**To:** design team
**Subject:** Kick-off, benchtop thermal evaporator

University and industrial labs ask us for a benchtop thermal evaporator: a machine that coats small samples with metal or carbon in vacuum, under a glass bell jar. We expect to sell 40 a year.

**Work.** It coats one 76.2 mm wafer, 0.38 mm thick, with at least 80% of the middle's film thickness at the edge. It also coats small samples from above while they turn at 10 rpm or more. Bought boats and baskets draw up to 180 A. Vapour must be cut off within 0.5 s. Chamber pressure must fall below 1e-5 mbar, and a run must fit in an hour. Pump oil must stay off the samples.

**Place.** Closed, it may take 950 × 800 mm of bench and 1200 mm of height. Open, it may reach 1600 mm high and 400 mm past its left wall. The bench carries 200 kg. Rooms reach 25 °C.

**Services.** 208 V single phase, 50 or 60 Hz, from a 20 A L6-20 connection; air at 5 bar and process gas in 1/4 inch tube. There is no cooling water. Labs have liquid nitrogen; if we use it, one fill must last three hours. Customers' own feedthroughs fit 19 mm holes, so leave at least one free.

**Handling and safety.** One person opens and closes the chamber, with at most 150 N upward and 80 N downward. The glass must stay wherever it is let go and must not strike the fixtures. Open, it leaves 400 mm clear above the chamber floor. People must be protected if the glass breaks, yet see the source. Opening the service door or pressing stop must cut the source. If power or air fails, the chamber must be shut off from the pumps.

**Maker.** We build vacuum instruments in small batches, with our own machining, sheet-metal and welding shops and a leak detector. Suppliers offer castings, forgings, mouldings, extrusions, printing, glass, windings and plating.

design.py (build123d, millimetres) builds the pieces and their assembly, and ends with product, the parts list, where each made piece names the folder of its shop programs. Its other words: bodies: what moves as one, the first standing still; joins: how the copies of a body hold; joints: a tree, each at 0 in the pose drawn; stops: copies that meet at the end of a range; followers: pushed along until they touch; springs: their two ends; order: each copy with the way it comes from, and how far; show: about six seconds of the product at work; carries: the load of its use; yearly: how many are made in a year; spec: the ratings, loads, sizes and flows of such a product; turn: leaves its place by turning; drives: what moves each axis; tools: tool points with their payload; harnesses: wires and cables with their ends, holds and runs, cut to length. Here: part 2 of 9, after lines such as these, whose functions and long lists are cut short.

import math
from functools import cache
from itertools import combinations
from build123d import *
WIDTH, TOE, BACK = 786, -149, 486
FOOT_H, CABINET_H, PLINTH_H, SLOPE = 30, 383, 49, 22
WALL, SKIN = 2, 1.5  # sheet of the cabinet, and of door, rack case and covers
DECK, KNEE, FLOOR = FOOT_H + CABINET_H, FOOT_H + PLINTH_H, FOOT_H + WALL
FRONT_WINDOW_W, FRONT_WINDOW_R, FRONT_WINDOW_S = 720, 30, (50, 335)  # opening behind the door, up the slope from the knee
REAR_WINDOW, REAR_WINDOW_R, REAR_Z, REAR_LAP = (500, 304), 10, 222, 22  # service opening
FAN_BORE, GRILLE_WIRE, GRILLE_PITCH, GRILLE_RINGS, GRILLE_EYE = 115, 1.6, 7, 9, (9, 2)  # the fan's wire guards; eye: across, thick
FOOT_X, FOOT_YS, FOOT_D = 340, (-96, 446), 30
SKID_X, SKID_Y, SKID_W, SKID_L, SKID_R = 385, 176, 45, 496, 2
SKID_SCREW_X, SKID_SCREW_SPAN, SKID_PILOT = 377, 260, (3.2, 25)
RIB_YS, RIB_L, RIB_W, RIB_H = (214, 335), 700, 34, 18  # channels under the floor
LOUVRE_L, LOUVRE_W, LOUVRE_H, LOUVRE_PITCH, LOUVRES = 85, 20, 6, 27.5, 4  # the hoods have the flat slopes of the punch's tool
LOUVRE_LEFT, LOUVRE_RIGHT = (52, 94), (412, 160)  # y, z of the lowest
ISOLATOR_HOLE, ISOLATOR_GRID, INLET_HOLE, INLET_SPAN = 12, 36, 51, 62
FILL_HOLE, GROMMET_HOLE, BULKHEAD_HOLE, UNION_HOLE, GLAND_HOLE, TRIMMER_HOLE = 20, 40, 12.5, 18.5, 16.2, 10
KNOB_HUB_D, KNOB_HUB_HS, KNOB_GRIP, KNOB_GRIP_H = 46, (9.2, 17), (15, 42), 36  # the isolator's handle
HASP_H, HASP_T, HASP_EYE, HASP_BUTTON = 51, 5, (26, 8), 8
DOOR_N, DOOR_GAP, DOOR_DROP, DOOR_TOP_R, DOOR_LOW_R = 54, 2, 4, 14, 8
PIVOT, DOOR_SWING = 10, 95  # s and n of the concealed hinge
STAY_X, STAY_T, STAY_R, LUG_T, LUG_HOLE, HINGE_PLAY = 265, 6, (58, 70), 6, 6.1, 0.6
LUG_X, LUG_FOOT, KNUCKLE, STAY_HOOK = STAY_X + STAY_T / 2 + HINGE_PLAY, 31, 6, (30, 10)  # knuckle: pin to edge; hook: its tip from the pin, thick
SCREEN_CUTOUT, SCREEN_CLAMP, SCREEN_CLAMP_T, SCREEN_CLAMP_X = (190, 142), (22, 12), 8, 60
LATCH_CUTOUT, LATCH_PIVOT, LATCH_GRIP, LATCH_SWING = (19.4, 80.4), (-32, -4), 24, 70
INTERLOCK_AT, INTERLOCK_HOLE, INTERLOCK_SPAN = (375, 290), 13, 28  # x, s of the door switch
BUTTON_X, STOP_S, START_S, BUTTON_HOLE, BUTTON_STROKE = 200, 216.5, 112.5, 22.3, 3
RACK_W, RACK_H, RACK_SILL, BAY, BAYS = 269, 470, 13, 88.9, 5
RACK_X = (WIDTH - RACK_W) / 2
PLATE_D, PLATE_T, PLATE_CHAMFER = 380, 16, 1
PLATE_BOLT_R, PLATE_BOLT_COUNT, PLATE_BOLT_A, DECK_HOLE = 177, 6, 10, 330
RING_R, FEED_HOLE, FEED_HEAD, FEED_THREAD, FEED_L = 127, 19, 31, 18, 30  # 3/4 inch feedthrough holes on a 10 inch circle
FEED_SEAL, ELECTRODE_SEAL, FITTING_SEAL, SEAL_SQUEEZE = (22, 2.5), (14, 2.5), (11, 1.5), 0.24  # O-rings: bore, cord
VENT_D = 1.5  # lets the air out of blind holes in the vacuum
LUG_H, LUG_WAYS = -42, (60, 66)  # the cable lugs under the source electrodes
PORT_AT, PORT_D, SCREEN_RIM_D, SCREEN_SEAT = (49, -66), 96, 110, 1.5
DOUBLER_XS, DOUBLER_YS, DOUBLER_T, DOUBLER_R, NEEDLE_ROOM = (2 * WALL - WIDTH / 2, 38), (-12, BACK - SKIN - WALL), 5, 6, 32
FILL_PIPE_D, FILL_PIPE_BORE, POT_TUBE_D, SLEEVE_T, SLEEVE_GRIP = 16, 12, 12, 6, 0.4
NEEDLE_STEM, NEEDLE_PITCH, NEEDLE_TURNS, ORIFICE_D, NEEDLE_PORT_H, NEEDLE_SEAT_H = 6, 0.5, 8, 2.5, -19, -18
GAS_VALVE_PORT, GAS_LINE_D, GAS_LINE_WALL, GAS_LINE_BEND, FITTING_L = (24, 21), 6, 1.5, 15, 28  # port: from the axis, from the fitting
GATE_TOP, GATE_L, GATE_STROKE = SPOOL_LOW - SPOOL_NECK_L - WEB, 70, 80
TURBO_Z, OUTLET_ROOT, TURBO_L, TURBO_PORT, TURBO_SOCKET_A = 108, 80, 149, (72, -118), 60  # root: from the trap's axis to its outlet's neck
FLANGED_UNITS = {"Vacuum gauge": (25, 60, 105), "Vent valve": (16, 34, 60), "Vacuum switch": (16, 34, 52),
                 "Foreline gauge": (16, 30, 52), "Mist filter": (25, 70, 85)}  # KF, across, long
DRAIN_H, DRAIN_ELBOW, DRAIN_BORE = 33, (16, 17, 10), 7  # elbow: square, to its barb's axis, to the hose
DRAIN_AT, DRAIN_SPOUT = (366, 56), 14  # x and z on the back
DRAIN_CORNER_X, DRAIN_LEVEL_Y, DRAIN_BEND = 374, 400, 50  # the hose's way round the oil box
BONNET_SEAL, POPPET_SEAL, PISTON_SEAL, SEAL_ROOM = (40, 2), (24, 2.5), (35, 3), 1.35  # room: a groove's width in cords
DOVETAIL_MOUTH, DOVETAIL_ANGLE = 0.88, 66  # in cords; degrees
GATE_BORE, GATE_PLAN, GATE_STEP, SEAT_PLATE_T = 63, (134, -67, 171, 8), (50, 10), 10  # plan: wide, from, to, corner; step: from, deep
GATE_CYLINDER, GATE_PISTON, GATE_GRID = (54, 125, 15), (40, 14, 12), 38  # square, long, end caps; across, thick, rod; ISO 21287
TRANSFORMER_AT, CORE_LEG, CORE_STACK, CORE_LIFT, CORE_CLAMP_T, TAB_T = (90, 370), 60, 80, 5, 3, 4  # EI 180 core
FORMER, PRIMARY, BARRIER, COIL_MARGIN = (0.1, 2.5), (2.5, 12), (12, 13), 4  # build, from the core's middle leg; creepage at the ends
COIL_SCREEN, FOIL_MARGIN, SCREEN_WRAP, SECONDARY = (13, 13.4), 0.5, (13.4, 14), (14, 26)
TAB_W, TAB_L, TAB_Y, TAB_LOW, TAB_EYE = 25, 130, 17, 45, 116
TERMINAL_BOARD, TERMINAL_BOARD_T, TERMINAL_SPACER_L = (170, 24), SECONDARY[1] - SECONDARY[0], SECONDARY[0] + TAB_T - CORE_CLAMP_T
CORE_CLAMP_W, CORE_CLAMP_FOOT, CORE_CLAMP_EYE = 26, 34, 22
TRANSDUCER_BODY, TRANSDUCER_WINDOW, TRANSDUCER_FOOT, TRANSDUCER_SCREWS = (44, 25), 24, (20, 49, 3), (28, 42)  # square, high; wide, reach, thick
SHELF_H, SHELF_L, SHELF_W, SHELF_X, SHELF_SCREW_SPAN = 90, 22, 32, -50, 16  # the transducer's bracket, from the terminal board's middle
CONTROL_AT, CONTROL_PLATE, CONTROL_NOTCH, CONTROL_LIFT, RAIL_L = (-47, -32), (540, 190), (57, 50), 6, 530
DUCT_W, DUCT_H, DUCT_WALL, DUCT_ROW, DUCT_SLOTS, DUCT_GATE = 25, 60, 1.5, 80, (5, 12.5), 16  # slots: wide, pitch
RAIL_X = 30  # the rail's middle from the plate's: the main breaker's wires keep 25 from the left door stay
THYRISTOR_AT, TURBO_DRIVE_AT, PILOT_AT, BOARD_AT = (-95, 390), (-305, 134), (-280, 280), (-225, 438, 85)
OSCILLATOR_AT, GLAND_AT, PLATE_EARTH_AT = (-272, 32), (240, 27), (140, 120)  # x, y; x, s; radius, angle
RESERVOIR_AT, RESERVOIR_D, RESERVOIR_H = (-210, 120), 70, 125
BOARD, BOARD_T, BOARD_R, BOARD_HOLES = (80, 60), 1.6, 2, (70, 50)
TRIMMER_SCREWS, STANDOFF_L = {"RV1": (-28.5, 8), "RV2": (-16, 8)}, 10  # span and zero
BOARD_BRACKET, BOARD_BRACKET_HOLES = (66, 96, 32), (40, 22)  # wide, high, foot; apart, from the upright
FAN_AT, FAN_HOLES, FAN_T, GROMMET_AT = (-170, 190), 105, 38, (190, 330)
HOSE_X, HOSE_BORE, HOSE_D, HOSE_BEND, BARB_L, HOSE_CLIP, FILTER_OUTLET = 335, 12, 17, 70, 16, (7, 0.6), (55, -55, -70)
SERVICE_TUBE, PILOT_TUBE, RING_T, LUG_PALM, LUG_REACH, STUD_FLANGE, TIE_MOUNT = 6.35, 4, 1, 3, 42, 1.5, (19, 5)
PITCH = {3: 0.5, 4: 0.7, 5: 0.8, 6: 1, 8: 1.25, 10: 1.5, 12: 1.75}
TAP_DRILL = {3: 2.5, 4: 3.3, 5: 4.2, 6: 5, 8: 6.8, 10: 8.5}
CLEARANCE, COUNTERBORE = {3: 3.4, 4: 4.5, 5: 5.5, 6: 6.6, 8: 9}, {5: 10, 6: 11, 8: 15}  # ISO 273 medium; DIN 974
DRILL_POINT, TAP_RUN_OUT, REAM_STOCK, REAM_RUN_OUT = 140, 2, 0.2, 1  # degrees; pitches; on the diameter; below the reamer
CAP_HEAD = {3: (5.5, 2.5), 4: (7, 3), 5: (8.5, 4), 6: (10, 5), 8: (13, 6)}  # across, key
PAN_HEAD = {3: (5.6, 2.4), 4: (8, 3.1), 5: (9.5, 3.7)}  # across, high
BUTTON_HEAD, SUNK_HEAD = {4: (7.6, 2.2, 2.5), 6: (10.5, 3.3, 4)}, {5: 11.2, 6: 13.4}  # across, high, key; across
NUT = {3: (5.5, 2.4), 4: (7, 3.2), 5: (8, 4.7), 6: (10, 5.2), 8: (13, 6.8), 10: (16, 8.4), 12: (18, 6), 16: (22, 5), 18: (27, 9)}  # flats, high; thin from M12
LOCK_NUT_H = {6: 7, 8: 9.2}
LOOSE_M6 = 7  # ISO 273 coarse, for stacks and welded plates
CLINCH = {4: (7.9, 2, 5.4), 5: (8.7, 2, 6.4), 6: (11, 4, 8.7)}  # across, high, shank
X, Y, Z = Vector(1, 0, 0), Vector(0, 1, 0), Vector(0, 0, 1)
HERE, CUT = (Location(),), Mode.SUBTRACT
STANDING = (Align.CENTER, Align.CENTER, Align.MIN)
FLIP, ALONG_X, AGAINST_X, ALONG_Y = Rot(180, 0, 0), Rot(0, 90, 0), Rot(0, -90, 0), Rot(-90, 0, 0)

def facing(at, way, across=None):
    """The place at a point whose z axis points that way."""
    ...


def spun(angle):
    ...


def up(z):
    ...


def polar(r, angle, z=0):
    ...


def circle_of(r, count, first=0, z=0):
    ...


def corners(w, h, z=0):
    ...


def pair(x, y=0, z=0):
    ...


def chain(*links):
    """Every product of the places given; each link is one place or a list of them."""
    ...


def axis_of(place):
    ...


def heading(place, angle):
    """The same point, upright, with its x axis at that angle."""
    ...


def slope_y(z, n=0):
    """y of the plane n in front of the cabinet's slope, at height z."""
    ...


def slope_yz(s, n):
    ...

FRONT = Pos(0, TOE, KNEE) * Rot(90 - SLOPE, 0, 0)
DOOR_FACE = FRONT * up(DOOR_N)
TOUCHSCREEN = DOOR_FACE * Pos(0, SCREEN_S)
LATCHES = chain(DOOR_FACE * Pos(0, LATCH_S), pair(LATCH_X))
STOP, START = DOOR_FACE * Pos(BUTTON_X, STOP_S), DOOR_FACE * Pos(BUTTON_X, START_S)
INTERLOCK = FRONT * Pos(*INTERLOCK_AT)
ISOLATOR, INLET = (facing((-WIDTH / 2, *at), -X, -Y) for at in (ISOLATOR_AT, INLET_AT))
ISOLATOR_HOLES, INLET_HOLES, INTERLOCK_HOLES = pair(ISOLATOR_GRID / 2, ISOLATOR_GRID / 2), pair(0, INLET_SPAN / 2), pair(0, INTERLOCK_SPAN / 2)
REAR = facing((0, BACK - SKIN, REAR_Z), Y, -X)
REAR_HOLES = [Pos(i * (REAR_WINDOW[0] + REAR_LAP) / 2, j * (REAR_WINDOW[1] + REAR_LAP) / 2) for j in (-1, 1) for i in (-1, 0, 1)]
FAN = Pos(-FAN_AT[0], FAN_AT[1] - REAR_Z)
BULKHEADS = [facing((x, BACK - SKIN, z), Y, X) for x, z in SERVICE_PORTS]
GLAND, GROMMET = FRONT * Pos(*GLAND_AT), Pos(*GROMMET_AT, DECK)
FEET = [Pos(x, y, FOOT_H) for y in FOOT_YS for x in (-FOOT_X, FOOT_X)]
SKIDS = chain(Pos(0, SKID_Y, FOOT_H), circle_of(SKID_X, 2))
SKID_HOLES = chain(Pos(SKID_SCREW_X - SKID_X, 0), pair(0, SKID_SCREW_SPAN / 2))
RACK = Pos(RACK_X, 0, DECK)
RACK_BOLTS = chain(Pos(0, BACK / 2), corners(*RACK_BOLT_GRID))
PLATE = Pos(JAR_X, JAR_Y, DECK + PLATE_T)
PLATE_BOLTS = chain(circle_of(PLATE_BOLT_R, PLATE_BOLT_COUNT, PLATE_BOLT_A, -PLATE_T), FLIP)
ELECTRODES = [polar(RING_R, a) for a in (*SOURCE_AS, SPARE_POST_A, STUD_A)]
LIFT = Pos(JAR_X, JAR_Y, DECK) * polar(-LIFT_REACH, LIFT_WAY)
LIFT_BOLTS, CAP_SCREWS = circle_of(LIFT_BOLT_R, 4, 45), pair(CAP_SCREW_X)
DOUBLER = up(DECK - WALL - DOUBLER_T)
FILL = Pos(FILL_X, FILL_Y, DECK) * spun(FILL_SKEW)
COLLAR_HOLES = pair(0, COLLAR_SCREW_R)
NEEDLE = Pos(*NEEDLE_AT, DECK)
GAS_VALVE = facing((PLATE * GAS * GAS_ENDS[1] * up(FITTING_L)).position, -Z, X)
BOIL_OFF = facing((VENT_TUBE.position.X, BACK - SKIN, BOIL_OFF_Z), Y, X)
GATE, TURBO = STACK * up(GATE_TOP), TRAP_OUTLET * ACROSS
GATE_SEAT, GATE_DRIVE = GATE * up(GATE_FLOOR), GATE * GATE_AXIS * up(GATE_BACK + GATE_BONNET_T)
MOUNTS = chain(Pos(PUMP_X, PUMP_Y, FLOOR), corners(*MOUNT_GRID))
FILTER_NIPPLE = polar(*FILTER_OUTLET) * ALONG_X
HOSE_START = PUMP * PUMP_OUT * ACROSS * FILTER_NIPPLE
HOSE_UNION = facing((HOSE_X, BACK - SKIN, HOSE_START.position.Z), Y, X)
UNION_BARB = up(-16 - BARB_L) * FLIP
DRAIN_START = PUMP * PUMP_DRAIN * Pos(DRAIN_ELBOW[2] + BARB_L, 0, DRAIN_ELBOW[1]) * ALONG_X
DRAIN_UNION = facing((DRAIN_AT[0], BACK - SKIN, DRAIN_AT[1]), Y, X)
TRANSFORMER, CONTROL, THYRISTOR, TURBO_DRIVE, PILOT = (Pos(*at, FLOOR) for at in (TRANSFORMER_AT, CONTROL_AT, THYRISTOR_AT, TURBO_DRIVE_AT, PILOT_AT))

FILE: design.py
OSCILLATOR = DOUBLER * Pos(*OSCILLATOR_AT) * FLIP
CORE = TRANSFORMER * up(CORE_LIFT)
CORE_HOLES = [Pos(0, i * 1.25 * CORE_LEG, k * CORE_LEG) * ALONG_X for k in (0.25, 2.25) for i in (-1, 1)]
CORE_CLAMPS = chain(TRANSFORMER, circle_of(CORE_STACK / 2, 2), pair(0, 1.25 * CORE_LEG))
CORE_FOOT, TAB_HOLE, TAB_FIXING = Pos(CORE_CLAMP_EYE, 0), Pos(0, TAB_EYE), Pos(0, CORE_HOLES[2].position.Z - TAB_LOW)
TABS = [CORE * facing((-CORE_STACK / 2 - build, y, TAB_LOW), -X, -Y)
        for build, y in ((SECONDARY[1] + TAB_T, -TAB_Y), (SECONDARY[0], TAB_Y))]  # on the foil's last turn, and under its first
TERMINAL_FEET = chain(CORE, CORE_HOLES[2:], FLIP * up(CORE_STACK / 2 + CORE_CLAMP_T))
TERMINAL_BACK = CORE * facing((-CORE_STACK / 2 - SECONDARY[0] - TAB_T, 0, CORE_HOLES[2].position.Z), -X, -Y)
TAB_SCREWS = [TABS[0] * TAB_FIXING * up(TAB_T), TABS[1] * TAB_FIXING * up(TAB_T + TERMINAL_BOARD_T)]
TAB_LUGS = chain(TABS[::-1], TAB_HOLE * up(TAB_T) * spun(90))
SHELF_SEAT, SHELF_HOLES = Pos(SHELF_X, 0, TERMINAL_BOARD_T), pair(SHELF_SCREW_SPAN / 2)
SHELF = TERMINAL_BACK * SHELF_SEAT
TRANSDUCER = Pos(*tuple((TAB_LUGS[0] * up(LUG_PALM / 2)).position)[:2], SHELF.position.Z + SHELF_H)
TRANSDUCER_HOLES = [Pos(0, y) for y in TRANSDUCER_SCREWS]
ELECTRODE_LUGS = [heading(PLATE * at * up(LUG_H), way) * FLIP for at, way in zip(ELECTRODES, LUG_WAYS)]
PRIMARY_LEADS = facing((-CORE_STACK / 2 - 6, -CORE_LEG / 2 - 5, 2 * CORE_LEG - 4), Z, (1, -1, 0))
SCREEN_LEAD = facing((CORE_STACK / 2 + sum(COIL_SCREEN) / 2, -CORE_LEG / 2 + 5, 2 * CORE_LEG - FOIL_MARGIN), Z, Y)
CUT_OUT = CORE * Pos(CORE_STACK / 2 + SECONDARY[0] + 8.5, 0, 2 * CORE_LEG - COIL_MARGIN)
CONTROL_HOLES = [Pos(-260, -37), Pos(262, -56), Pos(-260, 56), Pos(262, 56)]
THYRISTOR_HOLES, TURBO_DRIVE_HOLES, OSCILLATOR_HOLES, PILOT_HOLES = pair(62, 25), pair(35, 57), pair(0, 32), pair(55, 32)
PILOT_STATIONS = {name: Pos(20 * k - 30, 0) for k, name in enumerate(("shutter", "roughing", "gate", "backing"))}
RESERVOIR, RESERVOIR_HOLES = Pos(*RESERVOIR_AT, FLOOR), pair(0, 44)
CONTROL_FEET = chain(CONTROL, CONTROL_HOLES)
BOARD_FOOT, BOARD_BACK = Pos(*BOARD_AT[:2], FLOOR), facing(BOARD_AT, Y, -Z)
BOARD_FOOT_HOLES = chain(Pos(0, -BOARD_BRACKET_HOLES[1]), pair(BOARD_BRACKET_HOLES[0] / 2))
FLOOR_M4 = [*chain(THYRISTOR, THYRISTOR_HOLES), *chain(TURBO_DRIVE, TURBO_DRIVE_HOLES), *chain(PILOT, PILOT_HOLES), *chain(BOARD_FOOT, BOARD_FOOT_HOLES),
            *chain(RESERVOIR, RESERVOIR_HOLES)]
FLOOR_M6 = chain(CORE_CLAMPS, CORE_FOOT)
STANDOFFS, SIGNAL_BOARD = chain(BOARD_BACK, corners(*BOARD_HOLES)), BOARD_BACK * up(STANDOFF_L)
SIDES = {"front": -1, "rear": 1}
RAIL = up(CONTROL_LIFT + WALL)
DUCTS = {side: RAIL * Pos(0, way * DUCT_ROW) for side, way in SIDES.items()}
RAIL_HOLES = [Pos(x, 0) for x in (-190, 25, 240)]
BREAKERS = ("Main breaker", "Control breaker", "Source breaker", "Pump breaker")
DIN_UNITS = {"End stop": (6, 44, 36), "Earth terminals": (31.2, 56, 47), **dict.fromkeys(BREAKERS, (36, 84, 75)), "Contactor": (36, 84, 68),
             "Power supply": (40, 88, 100), "Controller": (90, 88, 80), "Fuse terminals": (12.4, 58, 56), "Field terminals": (46.8, 56, 47),
             "Safety relay": (22.5, 88, 90), "Door terminals": (20.8, 56, 56)}  # wide, long, high
RAIL_ORDER = ["End stop", "Earth terminals", "Main breaker", "Control breaker", "Contactor", "Source breaker", "Pump breaker", "Contactor", "Contactor",
              "Power supply", "Safety relay", "Controller", "Fuse terminals", "Field terminals", "Door terminals", "End stop"]


def rail_places():
    """The units of the control rail, side by side about its middle."""
    places, x = {}, RAIL_X - sum(DIN_UNITS[name][0] for name in RAIL_ORDER) / 2
    for name in RAIL_ORDER:
        places.setdefault(name, []).append(CONTROL * RAIL * Pos(x + DIN_UNITS[name][0] / 2, 0))
        x += DIN_UNITS[name][0]
    return places


def row(names, pitch, v=0):
    """Terminals side by side on a port's face."""
    names = names.split()
    return {name: Pos(pitch * (k - (len(names) - 1) / 2), v) for k, name in enumerate(names)}


def tiers(pitch, *rows):
    """Rows of terminals, one over another."""
    return {name: at for k, names in enumerate(rows) for name, at in row(names, pitch, 8 * (k - (len(rows) - 1) / 2)).items()}


def port(kind, at, out, across=None, pins=None):
    """A socket, hose fitting or row of terminals: its kind, the middle of its mouth with z outward, and its terminals."""
    return kind, facing(at, out, across), pins


def port_of(name, key):
    return PORTS[name][key][1]


def rail_port(name, side, pins, x=0):
    return port("ferrule", (x, SIDES[side] * DIN_UNITS[name][1] / 2, ENTRY_H), SIDES[side] * Y, X, pins)


def both_sides(name, rear, front=None):
    return {name: {"rear": rail_port(name, "rear", rear), "front": rail_port(name, "front", front or rear)}}


def duct_gates(side):
    """Where along the rail a row of terminals faces that duct."""
    return [(CONTROL.inverse() * place * at).position.X for name, places in ON_RAIL.items() for place in places
            for _, at, _ in PORTS.get(name, {}).values() if axis_of(at).dot(Y) * SIDES[side] > 0.5]


ON_RAIL = rail_places()

# Sockets and terminals of the bought units
ENTRY_H = 24
ROUND_SOCKETS = {"M8 3": (8, 6.5, 9, 7), "M8 4": (8, 6.5, 9, 7), "M12 4": (12, 10, 12, 9), "M17 8": (17, 14, 13, 10), "BNC": (9.6, 8, 14, 8),
                 "fitting 4": (9, PILOT_TUBE, 10, 9), "fitting 6": (12, GAS_LINE_D, 14, 12), "fitting 1/4": (12, SERVICE_TUBE, 14, 12),
                 "fitting 12": (HOSE_BORE, 9, 20, 50)}  # across, bore, proud, deep
FLAT_SOCKETS = {"D-sub 9": (17, 8.4, 6, 6, 5), "D-sub 15": (25.3, 8.4, 6, 6, 8), "RJ45": (12, 9, 0, 13, 8), "C13": (24.5, 16.5, 2, 17, 3),
                "pluggable 5.08 2": (10.6, 8.6, 0, 8, 2), "pluggable 5.08 4": (20.8, 8.6, 0, 8, 4)}  # wide, high, proud, deep, contacts
PORTS = {
    **both_sides("Earth terminals", row("1 2 3 4 5 6", 5.2)),
    **{name: both_sides(name, row("L1 L2", 18))[name] for name in BREAKERS},
    **both_sides("Contactor", row("L1 L2", 14), {**row("L1 L2", 14, -5), **row("A1 21 22 A2", 7, 5)}),
    **both_sides("Power supply", row("PE L1 L2", 7.5), row("P1 P2 M1 M2", 6.35)),
    "Controller": {"front": rail_port("Controller", "front", row("I0 QP Q0 LP M", 5)), "data": port("RJ45", (45, 0, 68), X, Y),
                   **{f"X{k + 1}": rail_port("Controller", "rear", tiers(3.5, "1 2 3 4 5", "6 7 8 9 10"), 22 * (k - 1.5)) for k in range(4)}},
    **both_sides("Safety relay", row("S31 S32 S41 S42", 5), tiers(5, "A1 A2 S33 S34", "S11 S12 S21 S22", "13 14 23 24")),
    **both_sides("Fuse terminals", row("1 2", 6.2)), **both_sides("Field terminals", row("1 2 3 4 5 6 7 8 9", 5.2)),
    **both_sides("Door terminals", tiers(5.2, "1 2 3 4", "5 6 7 8")),
    "Power inlet": {"wires": port("ferrule", (0, 0, -42), -Z, Y, dict(zip(("PE", "L1", "L2"), circle_of(11, 3))))},
    "Isolator": {"line": port("ferrule", (0, 36, -52), Y, X, row("L1 L2", 20)), "load": port("ferrule", (0, -36, -52), -Y, X, row("L1 L2", 20))},
    "Thyristor": {"line": port("ferrule", (48, 15, 72), X, Y, row("L1 L2 PE", 8)), "load": port("ferrule", (48, -18, 72), X, Y, row("T1 T2", 8)),
                  "control": port("ferrule", (-48, -18, 72), -X, Y, row("1 2", 5))},
    "Vane pump": {"mains": port("C13", (-42, 135, 160), -X, Y)},
    "Current transducer": {"signal": port("M8 4", (TRANSDUCER_BODY[0] / 2 + 9, 0, TRANSDUCER_BODY[1] / 2), X, Y)},
    "Turbo drive": {"pump": port("D-sub 15", (-25, -3, 76), Z, Y), "supply": port("pluggable 5.08 4", (45, 34, 20), X, Y)},
    "Turbo pump": {"motor": ("M17 8", polar(58, TURBO_SOCKET_A, TURBO_PORT[1]) * ALONG_X, None)},
    "Air reservoir": {"in": port("fitting 1/4", (0, 34, RESERVOIR_H + 11), Y, X), "out": port("fitting 1/4", (-29, 0, RESERVOIR_H + 11), -X, Y),
                      "switch": port("M8 3", (0, 24, RESERVOIR_H + 38), Y, X)},
    "Gas valve": {"in": port("fitting 6", (0, *GAS_VALVE_PORT), Y, X), "coil": port("M8 3", (-26, -20, GAS_VALVE_PORT[1]), -Y, X)},
    "Foreline gauge": {"signal": port("M8 4", (0, 0, -FLANGED_UNITS["Foreline gauge"][2] - 9), -Z, X)},
    "Monitor": {"sensor": port("BNC", (-70, 0, -244), -Z, X), "relay": port("D-sub 9", (-10, 0, -236), -Z, X), "mains": port("C13", (60, 0, -232), -Z, X)},
    "Oscillator": {"crystal": port("BNC", (0, -14, 40), Z, X), "monitor": port("BNC", (0, 14, 40), Z, X)},
    "Touchscreen": {"supply": port("pluggable 5.08 2", (SCREEN_CUTOUT[0] / 2 - 0.2, -30, -32), X, Y),
                    "data": port("RJ45", (SCREEN_CUTOUT[0] / 2 - 0.2, 45, -32), X, Y)},
    "Contact block": {"contact": port("ferrule", (-13, 0, -32), -X, Y, tiers(16, "1 2", "3 4"))},
    "Door switch": {"contact": port("M8 4", (0, 0, -9), -Z, X)},
    "Fan frame": {"motor": port("spade 2.8", (42, -60, -14), -Y, X, row("1 2", 8))},
    "Stage motor": {"motor": port("spade 2.8", (0, 0, -58), -Z, X, row("1 2", 22))},
    "Thermal cut-out": {"contact": port("spade 2.8", (0, 0, 11), Z, Y, row("1 2", 9))},
    "Vacuum gauge": {"signal": port("M12 4", (0, 0, -FLANGED_UNITS["Vacuum gauge"][2] - 12), -Z, X)},
    "Vacuum switch": {"contact": port("M8 3", (0, 0, -FLANGED_UNITS["Vacuum switch"][2] - 9), -Z, X)},
    "Vent valve": {"coil": port("M8 3", (0, -26, -44), -Y, X)},
    "Mist filter": {"outlet": ("fitting 12", FILTER_NIPPLE, None)},
    "Gate cylinder": {"switches": port("M8 4", (0, GATE_CYLINDER[0] / 2 + 9, 12), Y, X),
                      **{way: port("fitting 4", (-GATE_CYLINDER[0] / 2 - 10, 0, z), -X, Z)
                         for way, z in (("open", GATE_CYLINDER[2]), ("shut", GATE_CYLINDER[1] - GATE_CYLINDER[2]))}},
    "Air fitting": {"air": port("fitting 4", (0, 0, 14), Z, X)},
    "Shutter actuator": {"open": port("fitting 4", (30, 0, -11), X, Y), "shut": port("fitting 4", (30, 0, -27), X, Y)},
    "Needle valve": {"in": port("fitting 1/4", (24, 0, NEEDLE_PORT_H), X, Y), "out": port("fitting 6", (-24, 0, NEEDLE_PORT_H), -X, Y)},
    "Pilot valves": {"coils": port("D-sub 9", (71, 0, 14), X, Y), "air": port("fitting 1/4", (-52, 0, 40), Z, X),
                     **{f"{name} open": port("fitting 4", (at.position.X, -10, 66), Z, X) for name, at in PILOT_STATIONS.items()},
                     **{f"{name} shut": port("fitting 4", (PILOT_STATIONS[name].position.X, 10, 66), Z, X) for name in ("shutter", "gate")}}}

# The gas line, from the floor of the needle valve's outlet to that of the gas valve's inlet
GAS_LINE_ENDS = [(at * up(-ROUND_SOCKETS["fitting 6"][3])).position
                 for at in (NEEDLE * port_of("Needle valve", "out"), GAS_VALVE * port_of("Gas valve", "in"))]
GAS_LINE = facing(GAS_LINE_ENDS[0], -X, -Z)
GAS_LINE_END = (GAS_LINE.inverse() * Pos(GAS_LINE_ENDS[1])).position

# Earth studs and tie mounts
INSIDE, CEILING, RACK_INSIDE = WIDTH / 2 - WALL, DECK - WALL, RACK_X - RACK_W / 2 + SKIN
DOOR_INSIDE = DOOR_FACE * up(-SKIN)
EARTH_STUDS = {("Cabinet tray", "inlet"): facing((-315, 425, FLOOR), Z, -Y), ("Cabinet tray", "rail"): facing((-350, -15, FLOOR), Z, Y),
               ("Post doubler", "deck"): DOUBLER * facing((-278, 405, 0), -Z, (1, -2, 0)), ("Rack hood", "rack"): facing((RACK_INSIDE, 430, 590), X, -Z),
               ("Cabinet tray", "sill"): facing((288, -22, FLOOR), Z, (-1, -2, 0)), ("Door skin", "skin"): DOOR_INSIDE * facing((150, 250, 0), -Z, -Y),
               ("Cabinet tray", "common"): facing((195, 88, FLOOR), Z, -X), ("Cabinet tray", "foil"): facing((184, 288, FLOOR), Z, (-1, 3, 0)),
               ("Cabinet tray", "floor"): facing((-30, 315, FLOOR), Z, X), ("Core clamp-4", "core"): CORE_CLAMPS[3] * facing((CORE_CLAMP_T, 0, 100), X, -Z)}


def on_floor(x, y):
    return "Cabinet tray", Vector(x, y, FLOOR), Z


def on_wall(side, y, z):
    return "Cabinet shell", Vector(side * INSIDE, y, z), -side * X


def under_deck(x, y):
    return "Cabinet shell", Vector(x, y, CEILING), -Z


def under_doubler(x, y):
    return "Post doubler", Vector(x, y, CEILING - DOUBLER_T), -Z


def under_gate(y):
    return "Seat plate", (GATE * Pos(0, y, -GATE_L)).position, -Z


def in_rack(y):
    return "Rack hood", Vector(RACK_INSIDE, y, DECK + 110), X


LANES = {  # rows of tie mounts: where the first is stuck, the step to the next, how many, and the bundle's diameter
    "supply": (on_wall(-1, 290, 170), Vector(0, -80, 85), 3, 8.5),
    "side": (on_wall(-1, 160, 60), 100 * Y, 3, 15), "back": (on_floor(-260, 468), 130 * X, 3, 15), "corner": (on_floor(190, 415), -Y, 1, 13),
    "cord": (in_rack(390), 110 * Z, 3, 10),
    "outlet": (on_floor(147, 150), Y, 1, 19.5), "cross": (on_floor(70, 262), -160 * X, 2, 17.5), "board": (on_floor(-182, 330), Y, 1, 10),
    "stage": (("Gate housing", (GATE * Pos(-PORT_AT[0], 135, -GATE_STEP[1])).position, Z), -Y, 1, 9.5), "coil": (on_floor(165, 255), Y, 1, 10),
    "foot": (on_floor(310, 15), X, 1, 14), "riser": (on_wall(1, 15, 120), 140 * Z, 2, 14),
    "brow": (under_deck(300, 20), -X, 1, 13), "vent": (under_deck(160, 20), -X, 1, 4),
    "deck": (under_deck(195, 130), 100 * Y, 2, 11), "relay": (in_rack(345), 110 * Z, 3, 5.5),
    "front": (under_doubler(-150, 2), 85 * X, 3, 5), "middle": (under_deck(120, 90), 130 * Y, 2, 5), "coax": (in_rack(300), 110 * Z, 3, 5),
    "gas": (on_wall(1, 330, 380), -140 * Y, 2, SERVICE_TUBE), "needle": (under_deck(290, 60), Vector(-145, -14, 0), 2, SERVICE_TUBE),
    "air": (under_gate(135), X, 1, PILOT_TUBE), "rotor": (under_gate(110), -X, 1, 7),
    "pilot": (("Gate cylinder", (GATE_DRIVE * Pos(-GATE_CYLINDER[0] / 2, -12, 71)).position, -X), Y + Z, 1, PILOT_TUBE),
    "skin": (("Door skin", (DOOR_INSIDE * Pos(150, 85)).position, -axis_of(FRONT)), 75 * Plane(FRONT).y_dir, 2, 8.5)}
TIES = {f"{name} {k + 1}": (host, facing(first + step * k, normal, step), d)
        for name, ((host, first, normal), step, count, d) in LANES.items() for k in range(count)}


# ---------------------------------------------------------------- features

def profile(points, plane=Plane.XY):
    """The face inside the points (u, v); a third number rounds that corner."""
    face = Face(Wire.make_polygon([p[:2] for p in points]))
    for u, v, r in (p for p in points if len(p) > 2 and p[2]):
        face = face.fillet_2d(r, [face.vertices().sort_by_distance((u, v, 0))[0]])
    return face.moved(plane.location)


def folded(line, t):
    """The outline of a sheet of thickness t folded along its middle line; a third number is a bend's inside radius, else t."""
    spots = [Vector(p[:2]) for p in line]
    ways = [(b - a).normalized() for a, b in zip(spots, spots[1:])]
    sides = {1: [], -1: []}
    for p, spot, before, after in zip(line, spots, [ways[0], *ways], [*ways, ways[-1]]):
        mitre, bend = Z.cross(before + after) / (1 + before.dot(after)), before.cross(after).Z
        for side, points in sides.items():
            corner = spot + mitre * (side * t / 2)
            points.append((corner.X, corner.Y, (p[2] if len(p) > 2 else t) + t * (side * bend < 0) if abs(bend) > 1e-6 else 0))
    return sides[1] + sides[-1][::-1]


def symmetric(half):
    """The points of half an outline, and back along their mirror image in u = 0."""
    return [*half, *((-u, *rest) for u, *rest in half[::-1])]


def slab(points, z0, z1, plane=Plane.XY, mode=Mode.ADD):
    extrude(profile(points, plane.offset(z0)), z1 - z0, dir=plane.z_dir, mode=mode)


def turn(points, arc=360, mode=Mode.ADD):
    """A profile (r, z) revolved about z."""
    revolve(profile(points, Plane.XZ), Axis.Z, arc, mode=mode)


def boss(d, z0, z1, at=HERE, mode=Mode.ADD):
    with Locations(*chain(at, up(z0))):
        Cylinder(d / 2, z1 - z0, align=STANDING, mode=mode)


def hole(d, z0, z1, at=HERE):
    boss(d, z0, z1, at, CUT)


def pad(w, h, z0, z1, at=HERE, r=0, mode=Mode.ADD):
    prism = Solid.extrude(profile([(i * w / 2, j * h / 2, r) for i, j in ((-1, -1), (1, -1), (1, 1), (-1, 1))]), Z * (z1 - z0))
    add([prism.moved(place) for place in chain(at, up(z0))], mode=mode)


def pocket(w, h, z0, z1, at=HERE, r=0):
    pad(w, h, z0, z1, at, r, CUT)


def hexagon(flats, z0, z1, at=Location(), mode=Mode.ADD):
    slab([tuple(p.position)[:2] for p in circle_of(flats / math.sqrt(3), 6)], z0, z1, Plane(at), mode)


def bent(points, bend, d, bore=0):
    """Rod or tube along the points, bent to one centre-line radius."""
    with BuildPart() as tube:
        with BuildLine() as path:
            FilletPolyline(*points, radius=bend)
        with BuildSketch(Plane(origin=points[0], z_dir=Vector(points[1]) - Vector(points[0]))):
            Circle(d / 2)
            if bore:
                Circle(bore / 2, mode=CUT)
        sweep(path=path.wire())
    return tube.part


def set_in(shape, at=HERE, mode=Mode.ADD):
    add([shape.moved(place) for place in chain(at)], mode=mode)


def drilled(d, depth, at=HERE):
    """A blind hole that enters against z and ends in the drill's point."""
    point = d / 2 / math.tan(math.radians(DRILL_POINT / 2))
    set_in(Solid.revolve(profile([(0, 0), (d / 2, 0), (d / 2, -depth), (0, -depth - point)], Plane.XZ), 360, Axis.Z), at, CUT)


def tapped(d, depth, at=HERE, pitch=None):
    hole(d, -depth, 0, at)
    drilled(d - pitch if pitch else TAP_DRILL[d], depth + TAP_RUN_OUT * (pitch or PITCH[d]), at)


def reamed(d, depth, at=HERE):
    hole(d, -depth, 0, at)
    drilled(d - REAM_STOCK, depth + REAM_RUN_OUT, at)


def seat_depth(seal):
    return round(seal[1] * (1 - SEAL_SQUEEZE), 1)


def seat_d(seal):
    return seal[0] + 2 * seal[1] + 0.2


def seal_seat(seal, at=HERE):
    """Counterbore for an O-ring that a flat face squeezes to a metal stop."""
    hole(seat_d(seal), -seat_depth(seal), 0, at)


def room_d(seal):
    return round(seal[0] + 2 * SEAL_ROOM * seal[1], 1)


def spigot_seat(seal, at=HERE):
    """Counterbore for an O-ring that lies round a spigot."""
    hole(room_d(seal), -seat_depth(seal), 0, at)


def dovetail(seal):
    """Section (r, z) of a face groove whose mouth is narrower than the O-ring's cord."""
    middle, half, deep = sum(seal) / 2, DOVETAIL_MOUTH * seal[1] / 2, seat_depth(seal)
    floor = half + deep / math.tan(math.radians(DOVETAIL_ANGLE))
    return [(middle - half, 0), (middle + half, 0), (middle + floor, -deep), (middle - floor, -deep)]


def dovetail_vent(seal):
    return Pos(dovetail(seal)[-1][0], 0)


def face_groove(seal, at):
    """Keeps an O-ring that a valve lifts off; the hole in its inner flank lets the air out from under the ring."""
    set_in(Solid.revolve(profile(dovetail(seal), Plane.XZ), 360, Axis.Z), at, CUT)
    hole(VENT_D, -seat_depth(seal), 0, at * dovetail_vent(seal))

def ring_groove(seal, z):
    """For an O-ring on a shaft or piston."""
    r, half = seal[0] / 2, SEAL_ROOM * seal[1] / 2
    turn([(r, z - half), (r + seal[1], z - half), (r + seal[1], z + half), (r, z + half)], mode=CUT)


def sockets(name):
    """The terminals, sockets and hose fittings of a bought unit; a flat socket's contacts stand in one row"""
    for kind, at, pins in PORTS[name].values():
        if kind == "ferrule":
            hole(min(5, *((a.position - b.position).length - 1 for a, b in combinations(pins.values(), 2))), -8, 0, chain(at, list(pins.values())))
        elif kind == "spade 2.8":
            pad(2.8, 0.5, -1, 7, chain(at, list(pins.values())))
        elif kind in ROUND_SOCKETS:
            d, bore, proud, deep = ROUND_SOCKETS[kind]
            boss(d, -proud - 1, 0, at)
            hole(bore, -deep, 0, at)
            if "fitting" not in kind:
                boss(1, -deep, -1, chain(at, circle_of(bore / 5, int(kind[-1])) if kind[0] == "M" else HERE))
        else:
            w, h, proud, deep, contacts = FLAT_SOCKETS[kind]
            if proud:
                pad(w + 1.6, h + 1.6, -proud, 0, at, 1.8)
            pocket(w, h, -deep, 0, at, 1)
            pad(1, 0.25 * h, -deep, -1, [at * Pos(w * (k / (contacts + 1) - 0.5), 0) for k in range(1, contacts + 1)])


def feedthrough_blank(head):
    """The head and M18 x 1.5 shank that all baseplate fittings share."""
    r, s = FEED_HEAD / 2, FEED_THREAD / 2
    turn([(0, head), (r - 1, head), (r, head - 1), (r, 0), (s, 0), (s, 1 - FEED_L), (s - 1, -FEED_L), (0, -FEED_L)])


def stud(d, shoulder, tip):
    """Profile of a thread from its shoulder to its tip: relief, full diameter and lead."""
    lead, way = round(0.7 * PITCH[d], 1), math.copysign(1, tip - shoulder)
    root, relief = d / 2 - lead, shoulder + way * 2 * PITCH[d]
    return [(root, shoulder), (root, relief), (d / 2, relief), (d / 2, tip - way * lead), (root, tip), (0, tip)]


def shank(d, length):
    lead = min(0.12 * d, 0.6)
    return [(d / 2, 0), (d / 2, lead - length), (d / 2 - lead, -length), (0, -length)]


# ---------------------------------------------------------------- standard parts

def make_cap_screw(d, length, vent=0):
    head, key = CAP_HEAD[d]
    with BuildPart() as screw:
        turn([(0, d), (0.45 * head, d), (head / 2, 0.9 * d), (head / 2, 0), *shank(d, length)])
        hexagon(key, 0.45 * d, d, mode=CUT)
        if vent:
            hole(vent, -length, d)
    return screw.part


def make_pan_screw(d, length):
    head, high = PAN_HEAD[d]
    with BuildPart() as screw:
        turn([(0, high), (head / 2, high, 0.55 * high), (head / 2, 0), *shank(d, length)])
        pocket(0.52 * head, 0.2 * d, 0.4 * high, high, [spun(0), spun(90)])
    return screw.part


def make_button_screw(d, length, flange=0):
    head, high, key = BUTTON_HEAD[d]
    with BuildPart() as screw:
        turn([(0, high), (head / 4, high), (0.45 * head, 0.4 * high), (head / 2, 0.15 * high), (head / 2, 0), *shank(d, length)])
        if flange:
            boss(flange, 0, 0.3 * high)
        hexagon(key, 0.4 * high, high, mode=CUT)
    return screw.part


def make_sunk_screw(d, length):
    head = SUNK_HEAD[d]
    with BuildPart() as screw:
        turn([(0, 0), (head / 2, 0), (d / 2, (d - head) / 2), *shank(d, length)[1:]])
        hexagon(0.625 * d, -0.44 * d, 0, mode=CUT)
    return screw.part


def make_hex_bolt(d, length, vent=0):
    with BuildPart() as bolt:
        turn([(0, 0), *shank(d, length)])
        hexagon(NUT[d][0], 0, round(d * 2 / 3, 1))
        if vent:
            hole(vent, -length, d)
    return bolt.part


def make_set_screw(d, length):
    with BuildPart() as screw:
        turn([(0, 0), *shank(d, length)])
        hexagon(d / 2, -d / 2, 0, mode=CUT)
    return screw.part


def make_wing_screw():
    """M6; each wing is dished on both sides."""
    wing, dish = [(4, 4), (9, 6, 4), (18, 16.5, 3.5), (9.5, 21.5, 3.5), (4, 9)], [(8, 8, 0.5), (15.6, 16.2, 2), (10.2, 19.4, 2), (6.2, 10, 0.5)]
    with BuildPart() as screw:
        turn([(0, 10.5), (5, 10.5, 2), (5.5, 5), (7.5, 4.6, 1), (7.5, 2, 1), (6, 2), (6, 0), *shank(6, 22)])
        for side in (Plane.XZ, Plane.XZ.rotated((0, 0, 180))):
            slab(wing, -1.4, 1.4, side)
            slab(dish, 0.9, 1.4, side, CUT)
            slab(dish, -1.4, -0.9, side, CUT)
    return screw.part


def make_thumb_screw():
    with BuildPart() as screw:
        turn([(0, 4), (7.5, 4), (8, 3.5), (8, 0.5), (7.5, 0), *shank(4, 10)])
    return screw.part


def make_nut(d, high=None):
    flats, high = NUT[d][0], high or NUT[d][1]
    r, edge = flats / 2, 0.06 * flats
    with BuildPart() as nut:
        turn([(d / 2, 0), (0.98 * r, 0), (1.2 * r, edge), (1.2 * r, high - edge), (0.98 * r, high), (d / 2, high)])
        hexagon(flats, 0, high, mode=Mode.INTERSECT)
    return nut.part


def make_lock_nut(d):
    """With a nylon insert."""
    nut, (flats, high) = make_nut(d), NUT[d]
    with BuildPart() as locked:
        turn([(d / 2, high), (0.47 * flats, high), (0.4 * flats, LOCK_NUT_H[d]), (d / 2, LOCK_NUT_H[d])])
        add(nut)
    return locked.part


def with_toothed_washer(fastener, d):
    with BuildPart() as locked:
        turn([(d / 2, 0), (d, 0), (d, 0.8), (d / 2, 0.8)])
        pocket(0.4 * d, 0.2 * d, 0, 0.8, circle_of(d, 12, 15))
        set_in(fastener, up(0.8))
    return locked.part


def make_clinch_nut(d):
    across, high, neck = CLINCH[d]
    with BuildPart() as nut:
        turn([(d / 2, -0.9), (neck / 2, -0.9), (neck / 2, 0), (across / 2, 0), (across / 2, high), (d / 2, high)])
    return nut.part


def make_weld_stud():
    """M5, for an earth wire."""
    with BuildPart() as weld_stud:
        turn([(0, 0), (6, 0), (6, STUD_FLANGE), (2.5, STUD_FLANGE), (2.5, 11.5), (2, 12), (0, 12)])
    return weld_stud.part


def make_gland():
    """M16, drawn tight on its bundle."""
    with BuildPart() as gland:
        turn([(0, -8), (8, -8), (8, 0), (7.6, 3.5), (7.6, 5.5), (10.6, 5.5), (10.6, 19), (7.6, 25), (0, 25)])
        hexagon(19, 0, 3.5)
        hole(9.5, -8, 15)
        hole(8.6, 15, 25)
    return gland.part


def make_tie_mount():
    """The bundle lies along x, and the tie passes under the bridge."""
    side, high = TIE_MOUNT
    with BuildPart() as mount:
        pad(side, side, 0, 2, r=2)
        pad(9, 7, 2, high, r=1)
        pocket(5, 7, 2, high - 1.2)
    return mount.part


def make_ring(bore, d, length):
    """A washer, sleeve or straight tube; without a bore, a disc or pin."""
    with BuildPart() as ring:
        turn([(bore / 2, 0), (d / 2, 0), (d / 2, length), (bore / 2, length)])
    return ring.part


def make_vented_pin():
    with BuildPart() as pin:
        turn([(0, 0), (2.7, 0), (3, 1), (3, 19.7), (2.7, 20), (0, 20)])
        pocket(6, 0.3, 0, 20, Pos(0, -3))
    return pin.part


def make_spring(spring):
    """The room that the coils take up"""
    return make_ring(spring["outer"] - 2 * spring["wire"], spring["outer"], spring["fitted_length"])


def make_o_ring(bore, cord):
    with BuildPart() as ring:
        Torus((bore + cord) / 2, cord / 2)
    return ring.part


# ---------------------------------------------------------------- cabinet

def louvre_hood():
    l, w, h = LOUVRE_L / 2, LOUVRE_W / 2, LOUVRE_H
    with BuildPart() as hood:
        slab([(-w, 0), (w, 0), (-w, h)], -l, l, Plane.YZ)
        slab([(-l, 0), (l, 0), (l - h, h), (h - l, h)], -w, w, Plane.XZ, Mode.INTERSECT)
    return hood.part


def make_cabinet_shell():
    """Deck and both side walls, folded from one sheet."""
    x, z, brow = (WIDTH - WALL) / 2, DECK - WALL / 2, DECK - 2 * WALL
    louvres = chain([facing((-WIDTH / 2, *LOUVRE_LEFT), -X, -Y), facing((WIDTH / 2, *LOUVRE_RIGHT), X, Y)], [Pos(0, k * LOUVRE_PITCH) for k in range(LOUVRES)])
    hood = louvre_hood()
    with BuildPart() as shell:
        slab(folded([(-x, FOOT_H), (-x, z), (x, z), (x, FOOT_H)], WALL), -BACK, -TOE, Plane.XZ)
        slab([(TOE, KNEE), (TOE, FOOT_H, 2 * WALL), (BACK, FOOT_H), (BACK, DECK), (slope_y(brow), DECK), (slope_y(brow), brow)],
             -WIDTH, WIDTH, Plane.YZ, Mode.INTERSECT)
        set_in(hood, louvres)
        set_in(hood, chain(louvres, up(-WALL)), CUT)
        hole(DECK_HOLE, -WALL, 0, PLATE * up(-PLATE_T))
        hole(CLEARANCE[6], 0, WALL, chain(PLATE, PLATE_BOLTS))
        hole(CLEARANCE[8], -WALL, 0, chain(LIFT, LIFT_BOLTS))
        hole(CLEARANCE[4], -WALL, 0, chain(FILL, COLLAR_HOLES) + chain(ISOLATOR, ISOLATOR_HOLES) + chain(INLET, INLET_HOLES))
        hole(CLINCH[5][2], -WALL, 0, chain(RACK, RACK_BOLTS))
        for d, at in ((FILL_HOLE, FILL), (BULKHEAD_HOLE, NEEDLE), (GROMMET_HOLE, GROMMET), (ISOLATOR_HOLE, ISOLATOR), (INLET_HOLE, INLET)):
            hole(d, -WALL, 0, at)
    return shell.part


def make_cabinet_tray():
    """Back, floor, plinth and sloping front frame, folded from one sheet."""
    mid, top = WALL / 2, DECK - WALL
    rear, low = BACK - SKIN - mid, FOOT_H + mid
    knee = KNEE - mid * math.tan(math.radians(SLOPE / 2))
    brow = slope_yz((top - KNEE) / math.cos(math.radians(SLOPE)), -mid)
    s0, s1 = FRONT_WINDOW_S
    with BuildPart() as tray:
        slab(folded([(rear, top), (rear, low), (TOE + mid, low), (TOE + mid, knee), brow], WALL), WALL - WIDTH / 2, WIDTH / 2 - WALL, Plane.YZ)
        pocket(FRONT_WINDOW_W, s1 - s0, -WALL - 1, 1, FRONT * Pos(0, (s0 + s1) / 2), FRONT_WINDOW_R)
        pocket(*REAR_WINDOW, -WALL, 0, REAR, REAR_WINDOW_R)
        for d, at in ((CLINCH[4][2], chain(REAR, REAR_HOLES) + CONTROL_FEET + FLOOR_M4), (CLINCH[6][2], FLOOR_M6), (CLEARANCE[6], MOUNTS),
                      (BULKHEAD_HOLE, BULKHEADS), (UNION_HOLE, [HOSE_UNION, DRAIN_UNION]), (GLAND_HOLE, GLAND),
                      (INTERLOCK_HOLE, INTERLOCK), (CLINCH[4][2], chain(INTERLOCK, INTERLOCK_HOLES))):
            hole(d, -WALL - 1, 1, at)
        hole(CLEARANCE[8], 0, WALL, FEET)
        hole(CLEARANCE[5], 0, WALL, chain(SKIDS, SKID_HOLES))
    return tray.part


def make_floor_rib():
    y, z = (RIB_W - WALL) / 2, WALL / 2 - RIB_H
    with BuildPart() as rib:
        slab(folded([(-y, 0), (-y, z), (y, z), (y, 0)], WALL), -RIB_L / 2, RIB_L / 2, Plane.YZ)
    return rib.part


def make_post_doubler():
    """Welded under the deck from the front frame to the back wall, it carries the chamber and ties the lift's post to the baseplate"""
    (left, right), (front, rear) = DOUBLER_XS, DOUBLER_YS
    with BuildPart() as doubler:
        pad(right - left, rear - front, 0, DOUBLER_T, Pos((left + right) / 2, (front + rear) / 2), DOUBLER_R)
        for d, at in ((DECK_HOLE, PLATE * up(-PLATE_T)), (LOOSE_M6, chain(PLATE, PLATE_BOLTS, FLIP)), (CLEARANCE[8], chain(LIFT, LIFT_BOLTS)),
                      (NEEDLE_ROOM, NEEDLE), (4, chain(OSCILLATOR, OSCILLATOR_HOLES))):
            hole(d, -WALL - DOUBLER_T, 0, chain(DOUBLER.inverse(), at))
    return doubler.part


def make_rear_panel():
    """With the fan's opening, a hole that steadies the lagged boil-off pipe, and holes for a screwdriver over the signal board's trimmers"""
    with BuildPart() as panel:
        pad(REAR_WINDOW[0] + 2 * REAR_LAP, REAR_WINDOW[1] + 2 * REAR_LAP, 0, SKIN, r=4)
        hole(CLEARANCE[4], 0, SKIN, REAR_HOLES + chain(FAN, corners(FAN_HOLES, FAN_HOLES)))
        hole(FAN_BORE, 0, SKIN, FAN)
        hole(TRIMMER_HOLE, 0, BACK - BOARD_AT[1], [REAR.inverse() * BOARD_BACK * Pos(*at) for at in TRIMMER_SCREWS.values()])
        hole(POT_TUBE_D + 2 * SLEEVE_T, 0, SKIN, REAR.inverse() * BOIL_OFF)
    return panel.part


def make_foot():
    with BuildPart() as foot:
        turn([(0, 14), (4, 14), (4, 0), (FOOT_D / 2, 0), (FOOT_D / 2 - 1.5, -FOOT_H, 3), (0, -FOOT_H)])
    return foot.part


def make_skid():
    """Transit batten under each side wall."""
    with BuildPart() as skid:
        pad(SKID_W, FOOT_H, -SKID_L / 2, SKID_L / 2, up(-FOOT_H / 2) * ALONG_Y, SKID_R)
        hole(SKID_PILOT[0], -SKID_PILOT[1], 0, SKID_HOLES)
    return skid.part


def make_isolator():
    """The switch behind the wall"""
    with BuildPart() as switch:
        pad(50, 50, -14, -WALL, r=3)
        pad(54, 72, -62, -14, r=2)
        sockets("Isolator")
        hole(4, -13, -WALL, ISOLATOR_HOLES)
        hole(8.2, -22, -WALL)
    return switch.part


def make_isolator_bezel():
    with BuildPart() as bezel:
        pad(66, 66, 0, 8, r=4)
        hole(8.1, 0, 8)
        hole(CLEARANCE[4], 0, 8, ISOLATOR_HOLES)
        hole(8.6, 4, 8, ISOLATOR_HOLES)
    return bezel.part


def make_isolator_legend():
    with BuildPart() as legend:
        pad(63, 63, 0, 1, r=3)
        hole(12, 0, 1)
    return legend.part


def make_isolator_handle():
    """A hub, the grip that is blended into it, and the hasp for a padlock."""
    r, (low, top), (wide, long) = KNOB_HUB_D / 2, KNOB_HUB_HS, KNOB_GRIP
    hasp = Pos(0, -HASP_BUTTON / 2)
    with BuildPart() as handle:
        slab(symmetric([(r + 1, low), (r + 1, top), (wide / 2 + 1, top, 8), (wide / 2, KNOB_GRIP_H, 2)]), -r - 1, r + 1, Plane.XZ)
        turn([(0, low), (r, low), (long / 2, KNOB_GRIP_H), (0, KNOB_GRIP_H)], mode=Mode.INTERSECT)
        boss(8, -20, low)
        pad(HASP_T, long - HASP_BUTTON - 1, KNOB_GRIP_H, HASP_H, hasp, 1.5)
        pocket(*HASP_EYE, -HASP_T, HASP_T, hasp * up((KNOB_GRIP_H + HASP_H) / 2) * Plane.YZ.location, 2)
    return handle.part


def make_hasp_button():
    """Pushed in, it frees the hasp."""
    with BuildPart() as button:
        pad(2 * HASP_T, HASP_BUTTON, KNOB_GRIP_H, HASP_H, Pos(0, (KNOB_GRIP[1] - HASP_BUTTON - 1) / 2), 2.5)
        fillet(button.faces().sort_by(Axis.Z)[-1].edges(), 1)
    return button.part


def make_power_inlet():
    """NEMA L6-20 flanged inlet."""
    with BuildPart() as inlet:
        turn([(0, -42), (25, -42), (25, 0), (37, 0), (37, 2.5, 1), (21, 2.5, 1), (21, -24), (0, -24)])
        pad(1.6, 7, -24, -6, circle_of(11, 3, 90))
        hole(CLEARANCE[4], 0, 2.5, INLET_HOLES)
        sockets("Power inlet")
    return inlet.part


def make_bulkhead():
    """Union for air or gas"""
    with BuildPart() as union:
        boss(12, -20, 16)
        hexagon(NUT[12][0], 0, 6)
        hole(SERVICE_TUBE, -20, 16)
    return union.part


def make_hose_union():
    """A barb on each side of the back wall"""
    tip = UNION_BARB.position.Z
    with BuildPart() as union:
        boss(HOSE_BORE, tip, 18)
        boss(FEED_THREAD, -14, 0)
        hexagon(NUT[FEED_THREAD][0], 0, 4)
        hole(9, tip, 18)
    return union.part


def make_exhaust_hose():
    """From the mist filter's nipple round one bend to its union"""
    stop = HOSE_UNION * UNION_BARB
    corner = HOSE_START * up((stop.position.X - HOSE_START.position.X) / axis_of(HOSE_START).X)
    points = [(HOSE_START.inverse() * at).position for at in (HOSE_START * up(-BARB_L), corner, stop * up(-BARB_L))]
    return bent(points, HOSE_BEND, HOSE_D, HOSE_BORE - SLEEVE_GRIP)


def make_drain_elbow():
    """Takes the place of the vane pump's drain plug"""
    side, high, reach = DRAIN_ELBOW
    with BuildPart() as elbow:
        boss(10, -8, 0)
        pad(side, side, 0, high + side / 2, r=2)
        boss(HOSE_BORE, 0, reach + BARB_L, up(high) * ALONG_X)
        hole(DRAIN_BORE, -8, high + 5)
        hole(DRAIN_BORE + 1, 0, reach + BARB_L, up(high) * ALONG_X)
    return elbow.part


def make_drain_hose():
    """Falls all the way from the pump's drain, along the side wall, to the back"""
    start, stop = ((at * up(-BARB_L)).position for at in (DRAIN_START, DRAIN_UNION * UNION_BARB))
    points = [start, (DRAIN_CORNER_X, start.Y, start.Z), (stop.X, DRAIN_LEVEL_Y, stop.Z), stop]
    return bent([(DRAIN_START.inverse() * Pos(p)).position for p in points], DRAIN_BEND, HOSE_D, HOSE_BORE - SLEEVE_GRIP)


def make_drain_union():
    """With its plug out, the pump's oil runs into a pan on the bench behind the cabinet"""
    tip = UNION_BARB.position.Z
    with BuildPart() as union:
        boss(HOSE_BORE, tip, 0)
        boss(FEED_THREAD, -14, 0)
        hexagon(NUT[FEED_THREAD][0], 0, DRAIN_SPOUT)
        hole(9, tip, DRAIN_SPOUT)
        hole(10, DRAIN_SPOUT - 11, DRAIN_SPOUT)
        seal_seat(FITTING_SEAL, up(DRAIN_SPOUT))
    return union.part


def make_drain_plug():
    with BuildPart() as plug:
        turn([(0, 0), *shank(10, 8)])
        hexagon(17, 0, 5)
    return plug.part


def make_hose_clip():
    """Ear clamp, as pinched shut."""
    (wide, t), r = HOSE_CLIP, HOSE_D / 2 - 0.3
    with BuildPart() as clip:
        boss(2 * (r + t), -wide / 2, wide / 2)
        pad(4, 5, -wide / 2, wide / 2, Pos(r + 1.5, 0), 1.5)
        pocket(2.8 - t, 5 - 2 * t, -wide / 2, wide / 2, Pos(r + 1.75, 0), 0.8)
        hole(2 * r, -wide / 2, wide / 2)
    return clip.part


def make_grommet():
    """Leads the cables up into the rack case"""
    with BuildPart() as grommet:
        turn([(16, -5), (19.5, -5), (21.2, -WALL), (20, -WALL), (20, 0), (23, 0), (23, 2), (16, 2)])
    return grommet.part


def make_fan_frame():
    """120 x 38"""
    with BuildPart() as frame:
        pad(120, 120, -FAN_T, 0, r=6)
        hole(FAN_BORE, -FAN_T, 0)
        pad(117, 5, -4, 0, [spun(0), spun(90)])
        boss(44, -4, 0)
        boss(8, -26, 0)
        hole(4, -FAN_T, 0, corners(FAN_HOLES, FAN_HOLES))
        sockets("Fan frame")
    return frame.part


def make_fan_guard():
    """Wire rings welded to four arms. One on each side of the fan keeps fingers out and leaves its air a free way"""
    (eye, thick), reach = GRILLE_EYE, FAN_HOLES / math.sqrt(2)
    with BuildPart() as guard:
        boss(eye, 0, thick, corners(FAN_HOLES, FAN_HOLES))
        boss(GRILLE_WIRE, GRILLE_WIRE, reach, chain(circle_of(0, 4, 45, thick / 2), ALONG_X))
        with Locations(up(thick)):
            for k in range(GRILLE_RINGS):
                Torus(GRILLE_PITCH * (k + 0.5), GRILLE_WIRE / 2)
        hole(CLEARANCE[4], 0, thick, corners(FAN_HOLES, FAN_HOLES))
    return guard.part


def make_fan_impeller():
    with BuildPart() as impeller:
        boss(46, -35, -4.2)
        pad(1.5, 32, 15, 54, chain(circle_of(0, 7, z=-20), ALONG_X, spun(40)))
        hole(8.1, -26.1, 0)
    return impeller.part


# ---------------------------------------------------------------- door

def make_door_skin():
    """Face with its top and bottom returns."""
    mid = SKIN / 2
    top = DECK - DOOR_DROP - mid
    line = [(slope_y(top - mid, DOOR_GAP), top), (slope_y(top, DOOR_N - mid), top, DOOR_TOP_R - SKIN),
            (*slope_yz(DOOR_GAP + mid, DOOR_N - mid), DOOR_LOW_R - SKIN), slope_yz(DOOR_GAP + mid, PIVOT)]
    with BuildPart() as skin:
        slab(folded(line, SKIN), -WIDTH / 2, WIDTH / 2, Plane.YZ)
        pocket(*SCREEN_CUTOUT, -3, 1, TOUCHSCREEN)
        pocket(*LATCH_CUTOUT, -3, 1, LATCHES)
        hole(BUTTON_HOLE, -3, 1, [STOP, START])
        pocket(LUG_T + 3, 10, 0, 2 * PIVOT, chain(FRONT, pair(LUG_X + LUG_T / 2)))  # clears the hinge lugs
    return skin.part


def make_door_cheek():
    """Closes each end of the door; welded in and ground flush."""
    top, low = DECK - DOOR_DROP - SKIN, DOOR_GAP + SKIN
    with BuildPart() as cheek:
        slab([(slope_y(top, DOOR_GAP), top), (slope_y(top, DOOR_N - SKIN), top, DOOR_TOP_R - SKIN),
              (*slope_yz(low, DOOR_N - SKIN), DOOR_LOW_R - SKIN), (*slope_yz(low, DOOR_GAP), PIVOT - DOOR_GAP)], -SKIN / 2, SKIN / 2, Plane.YZ)
    return cheek.part
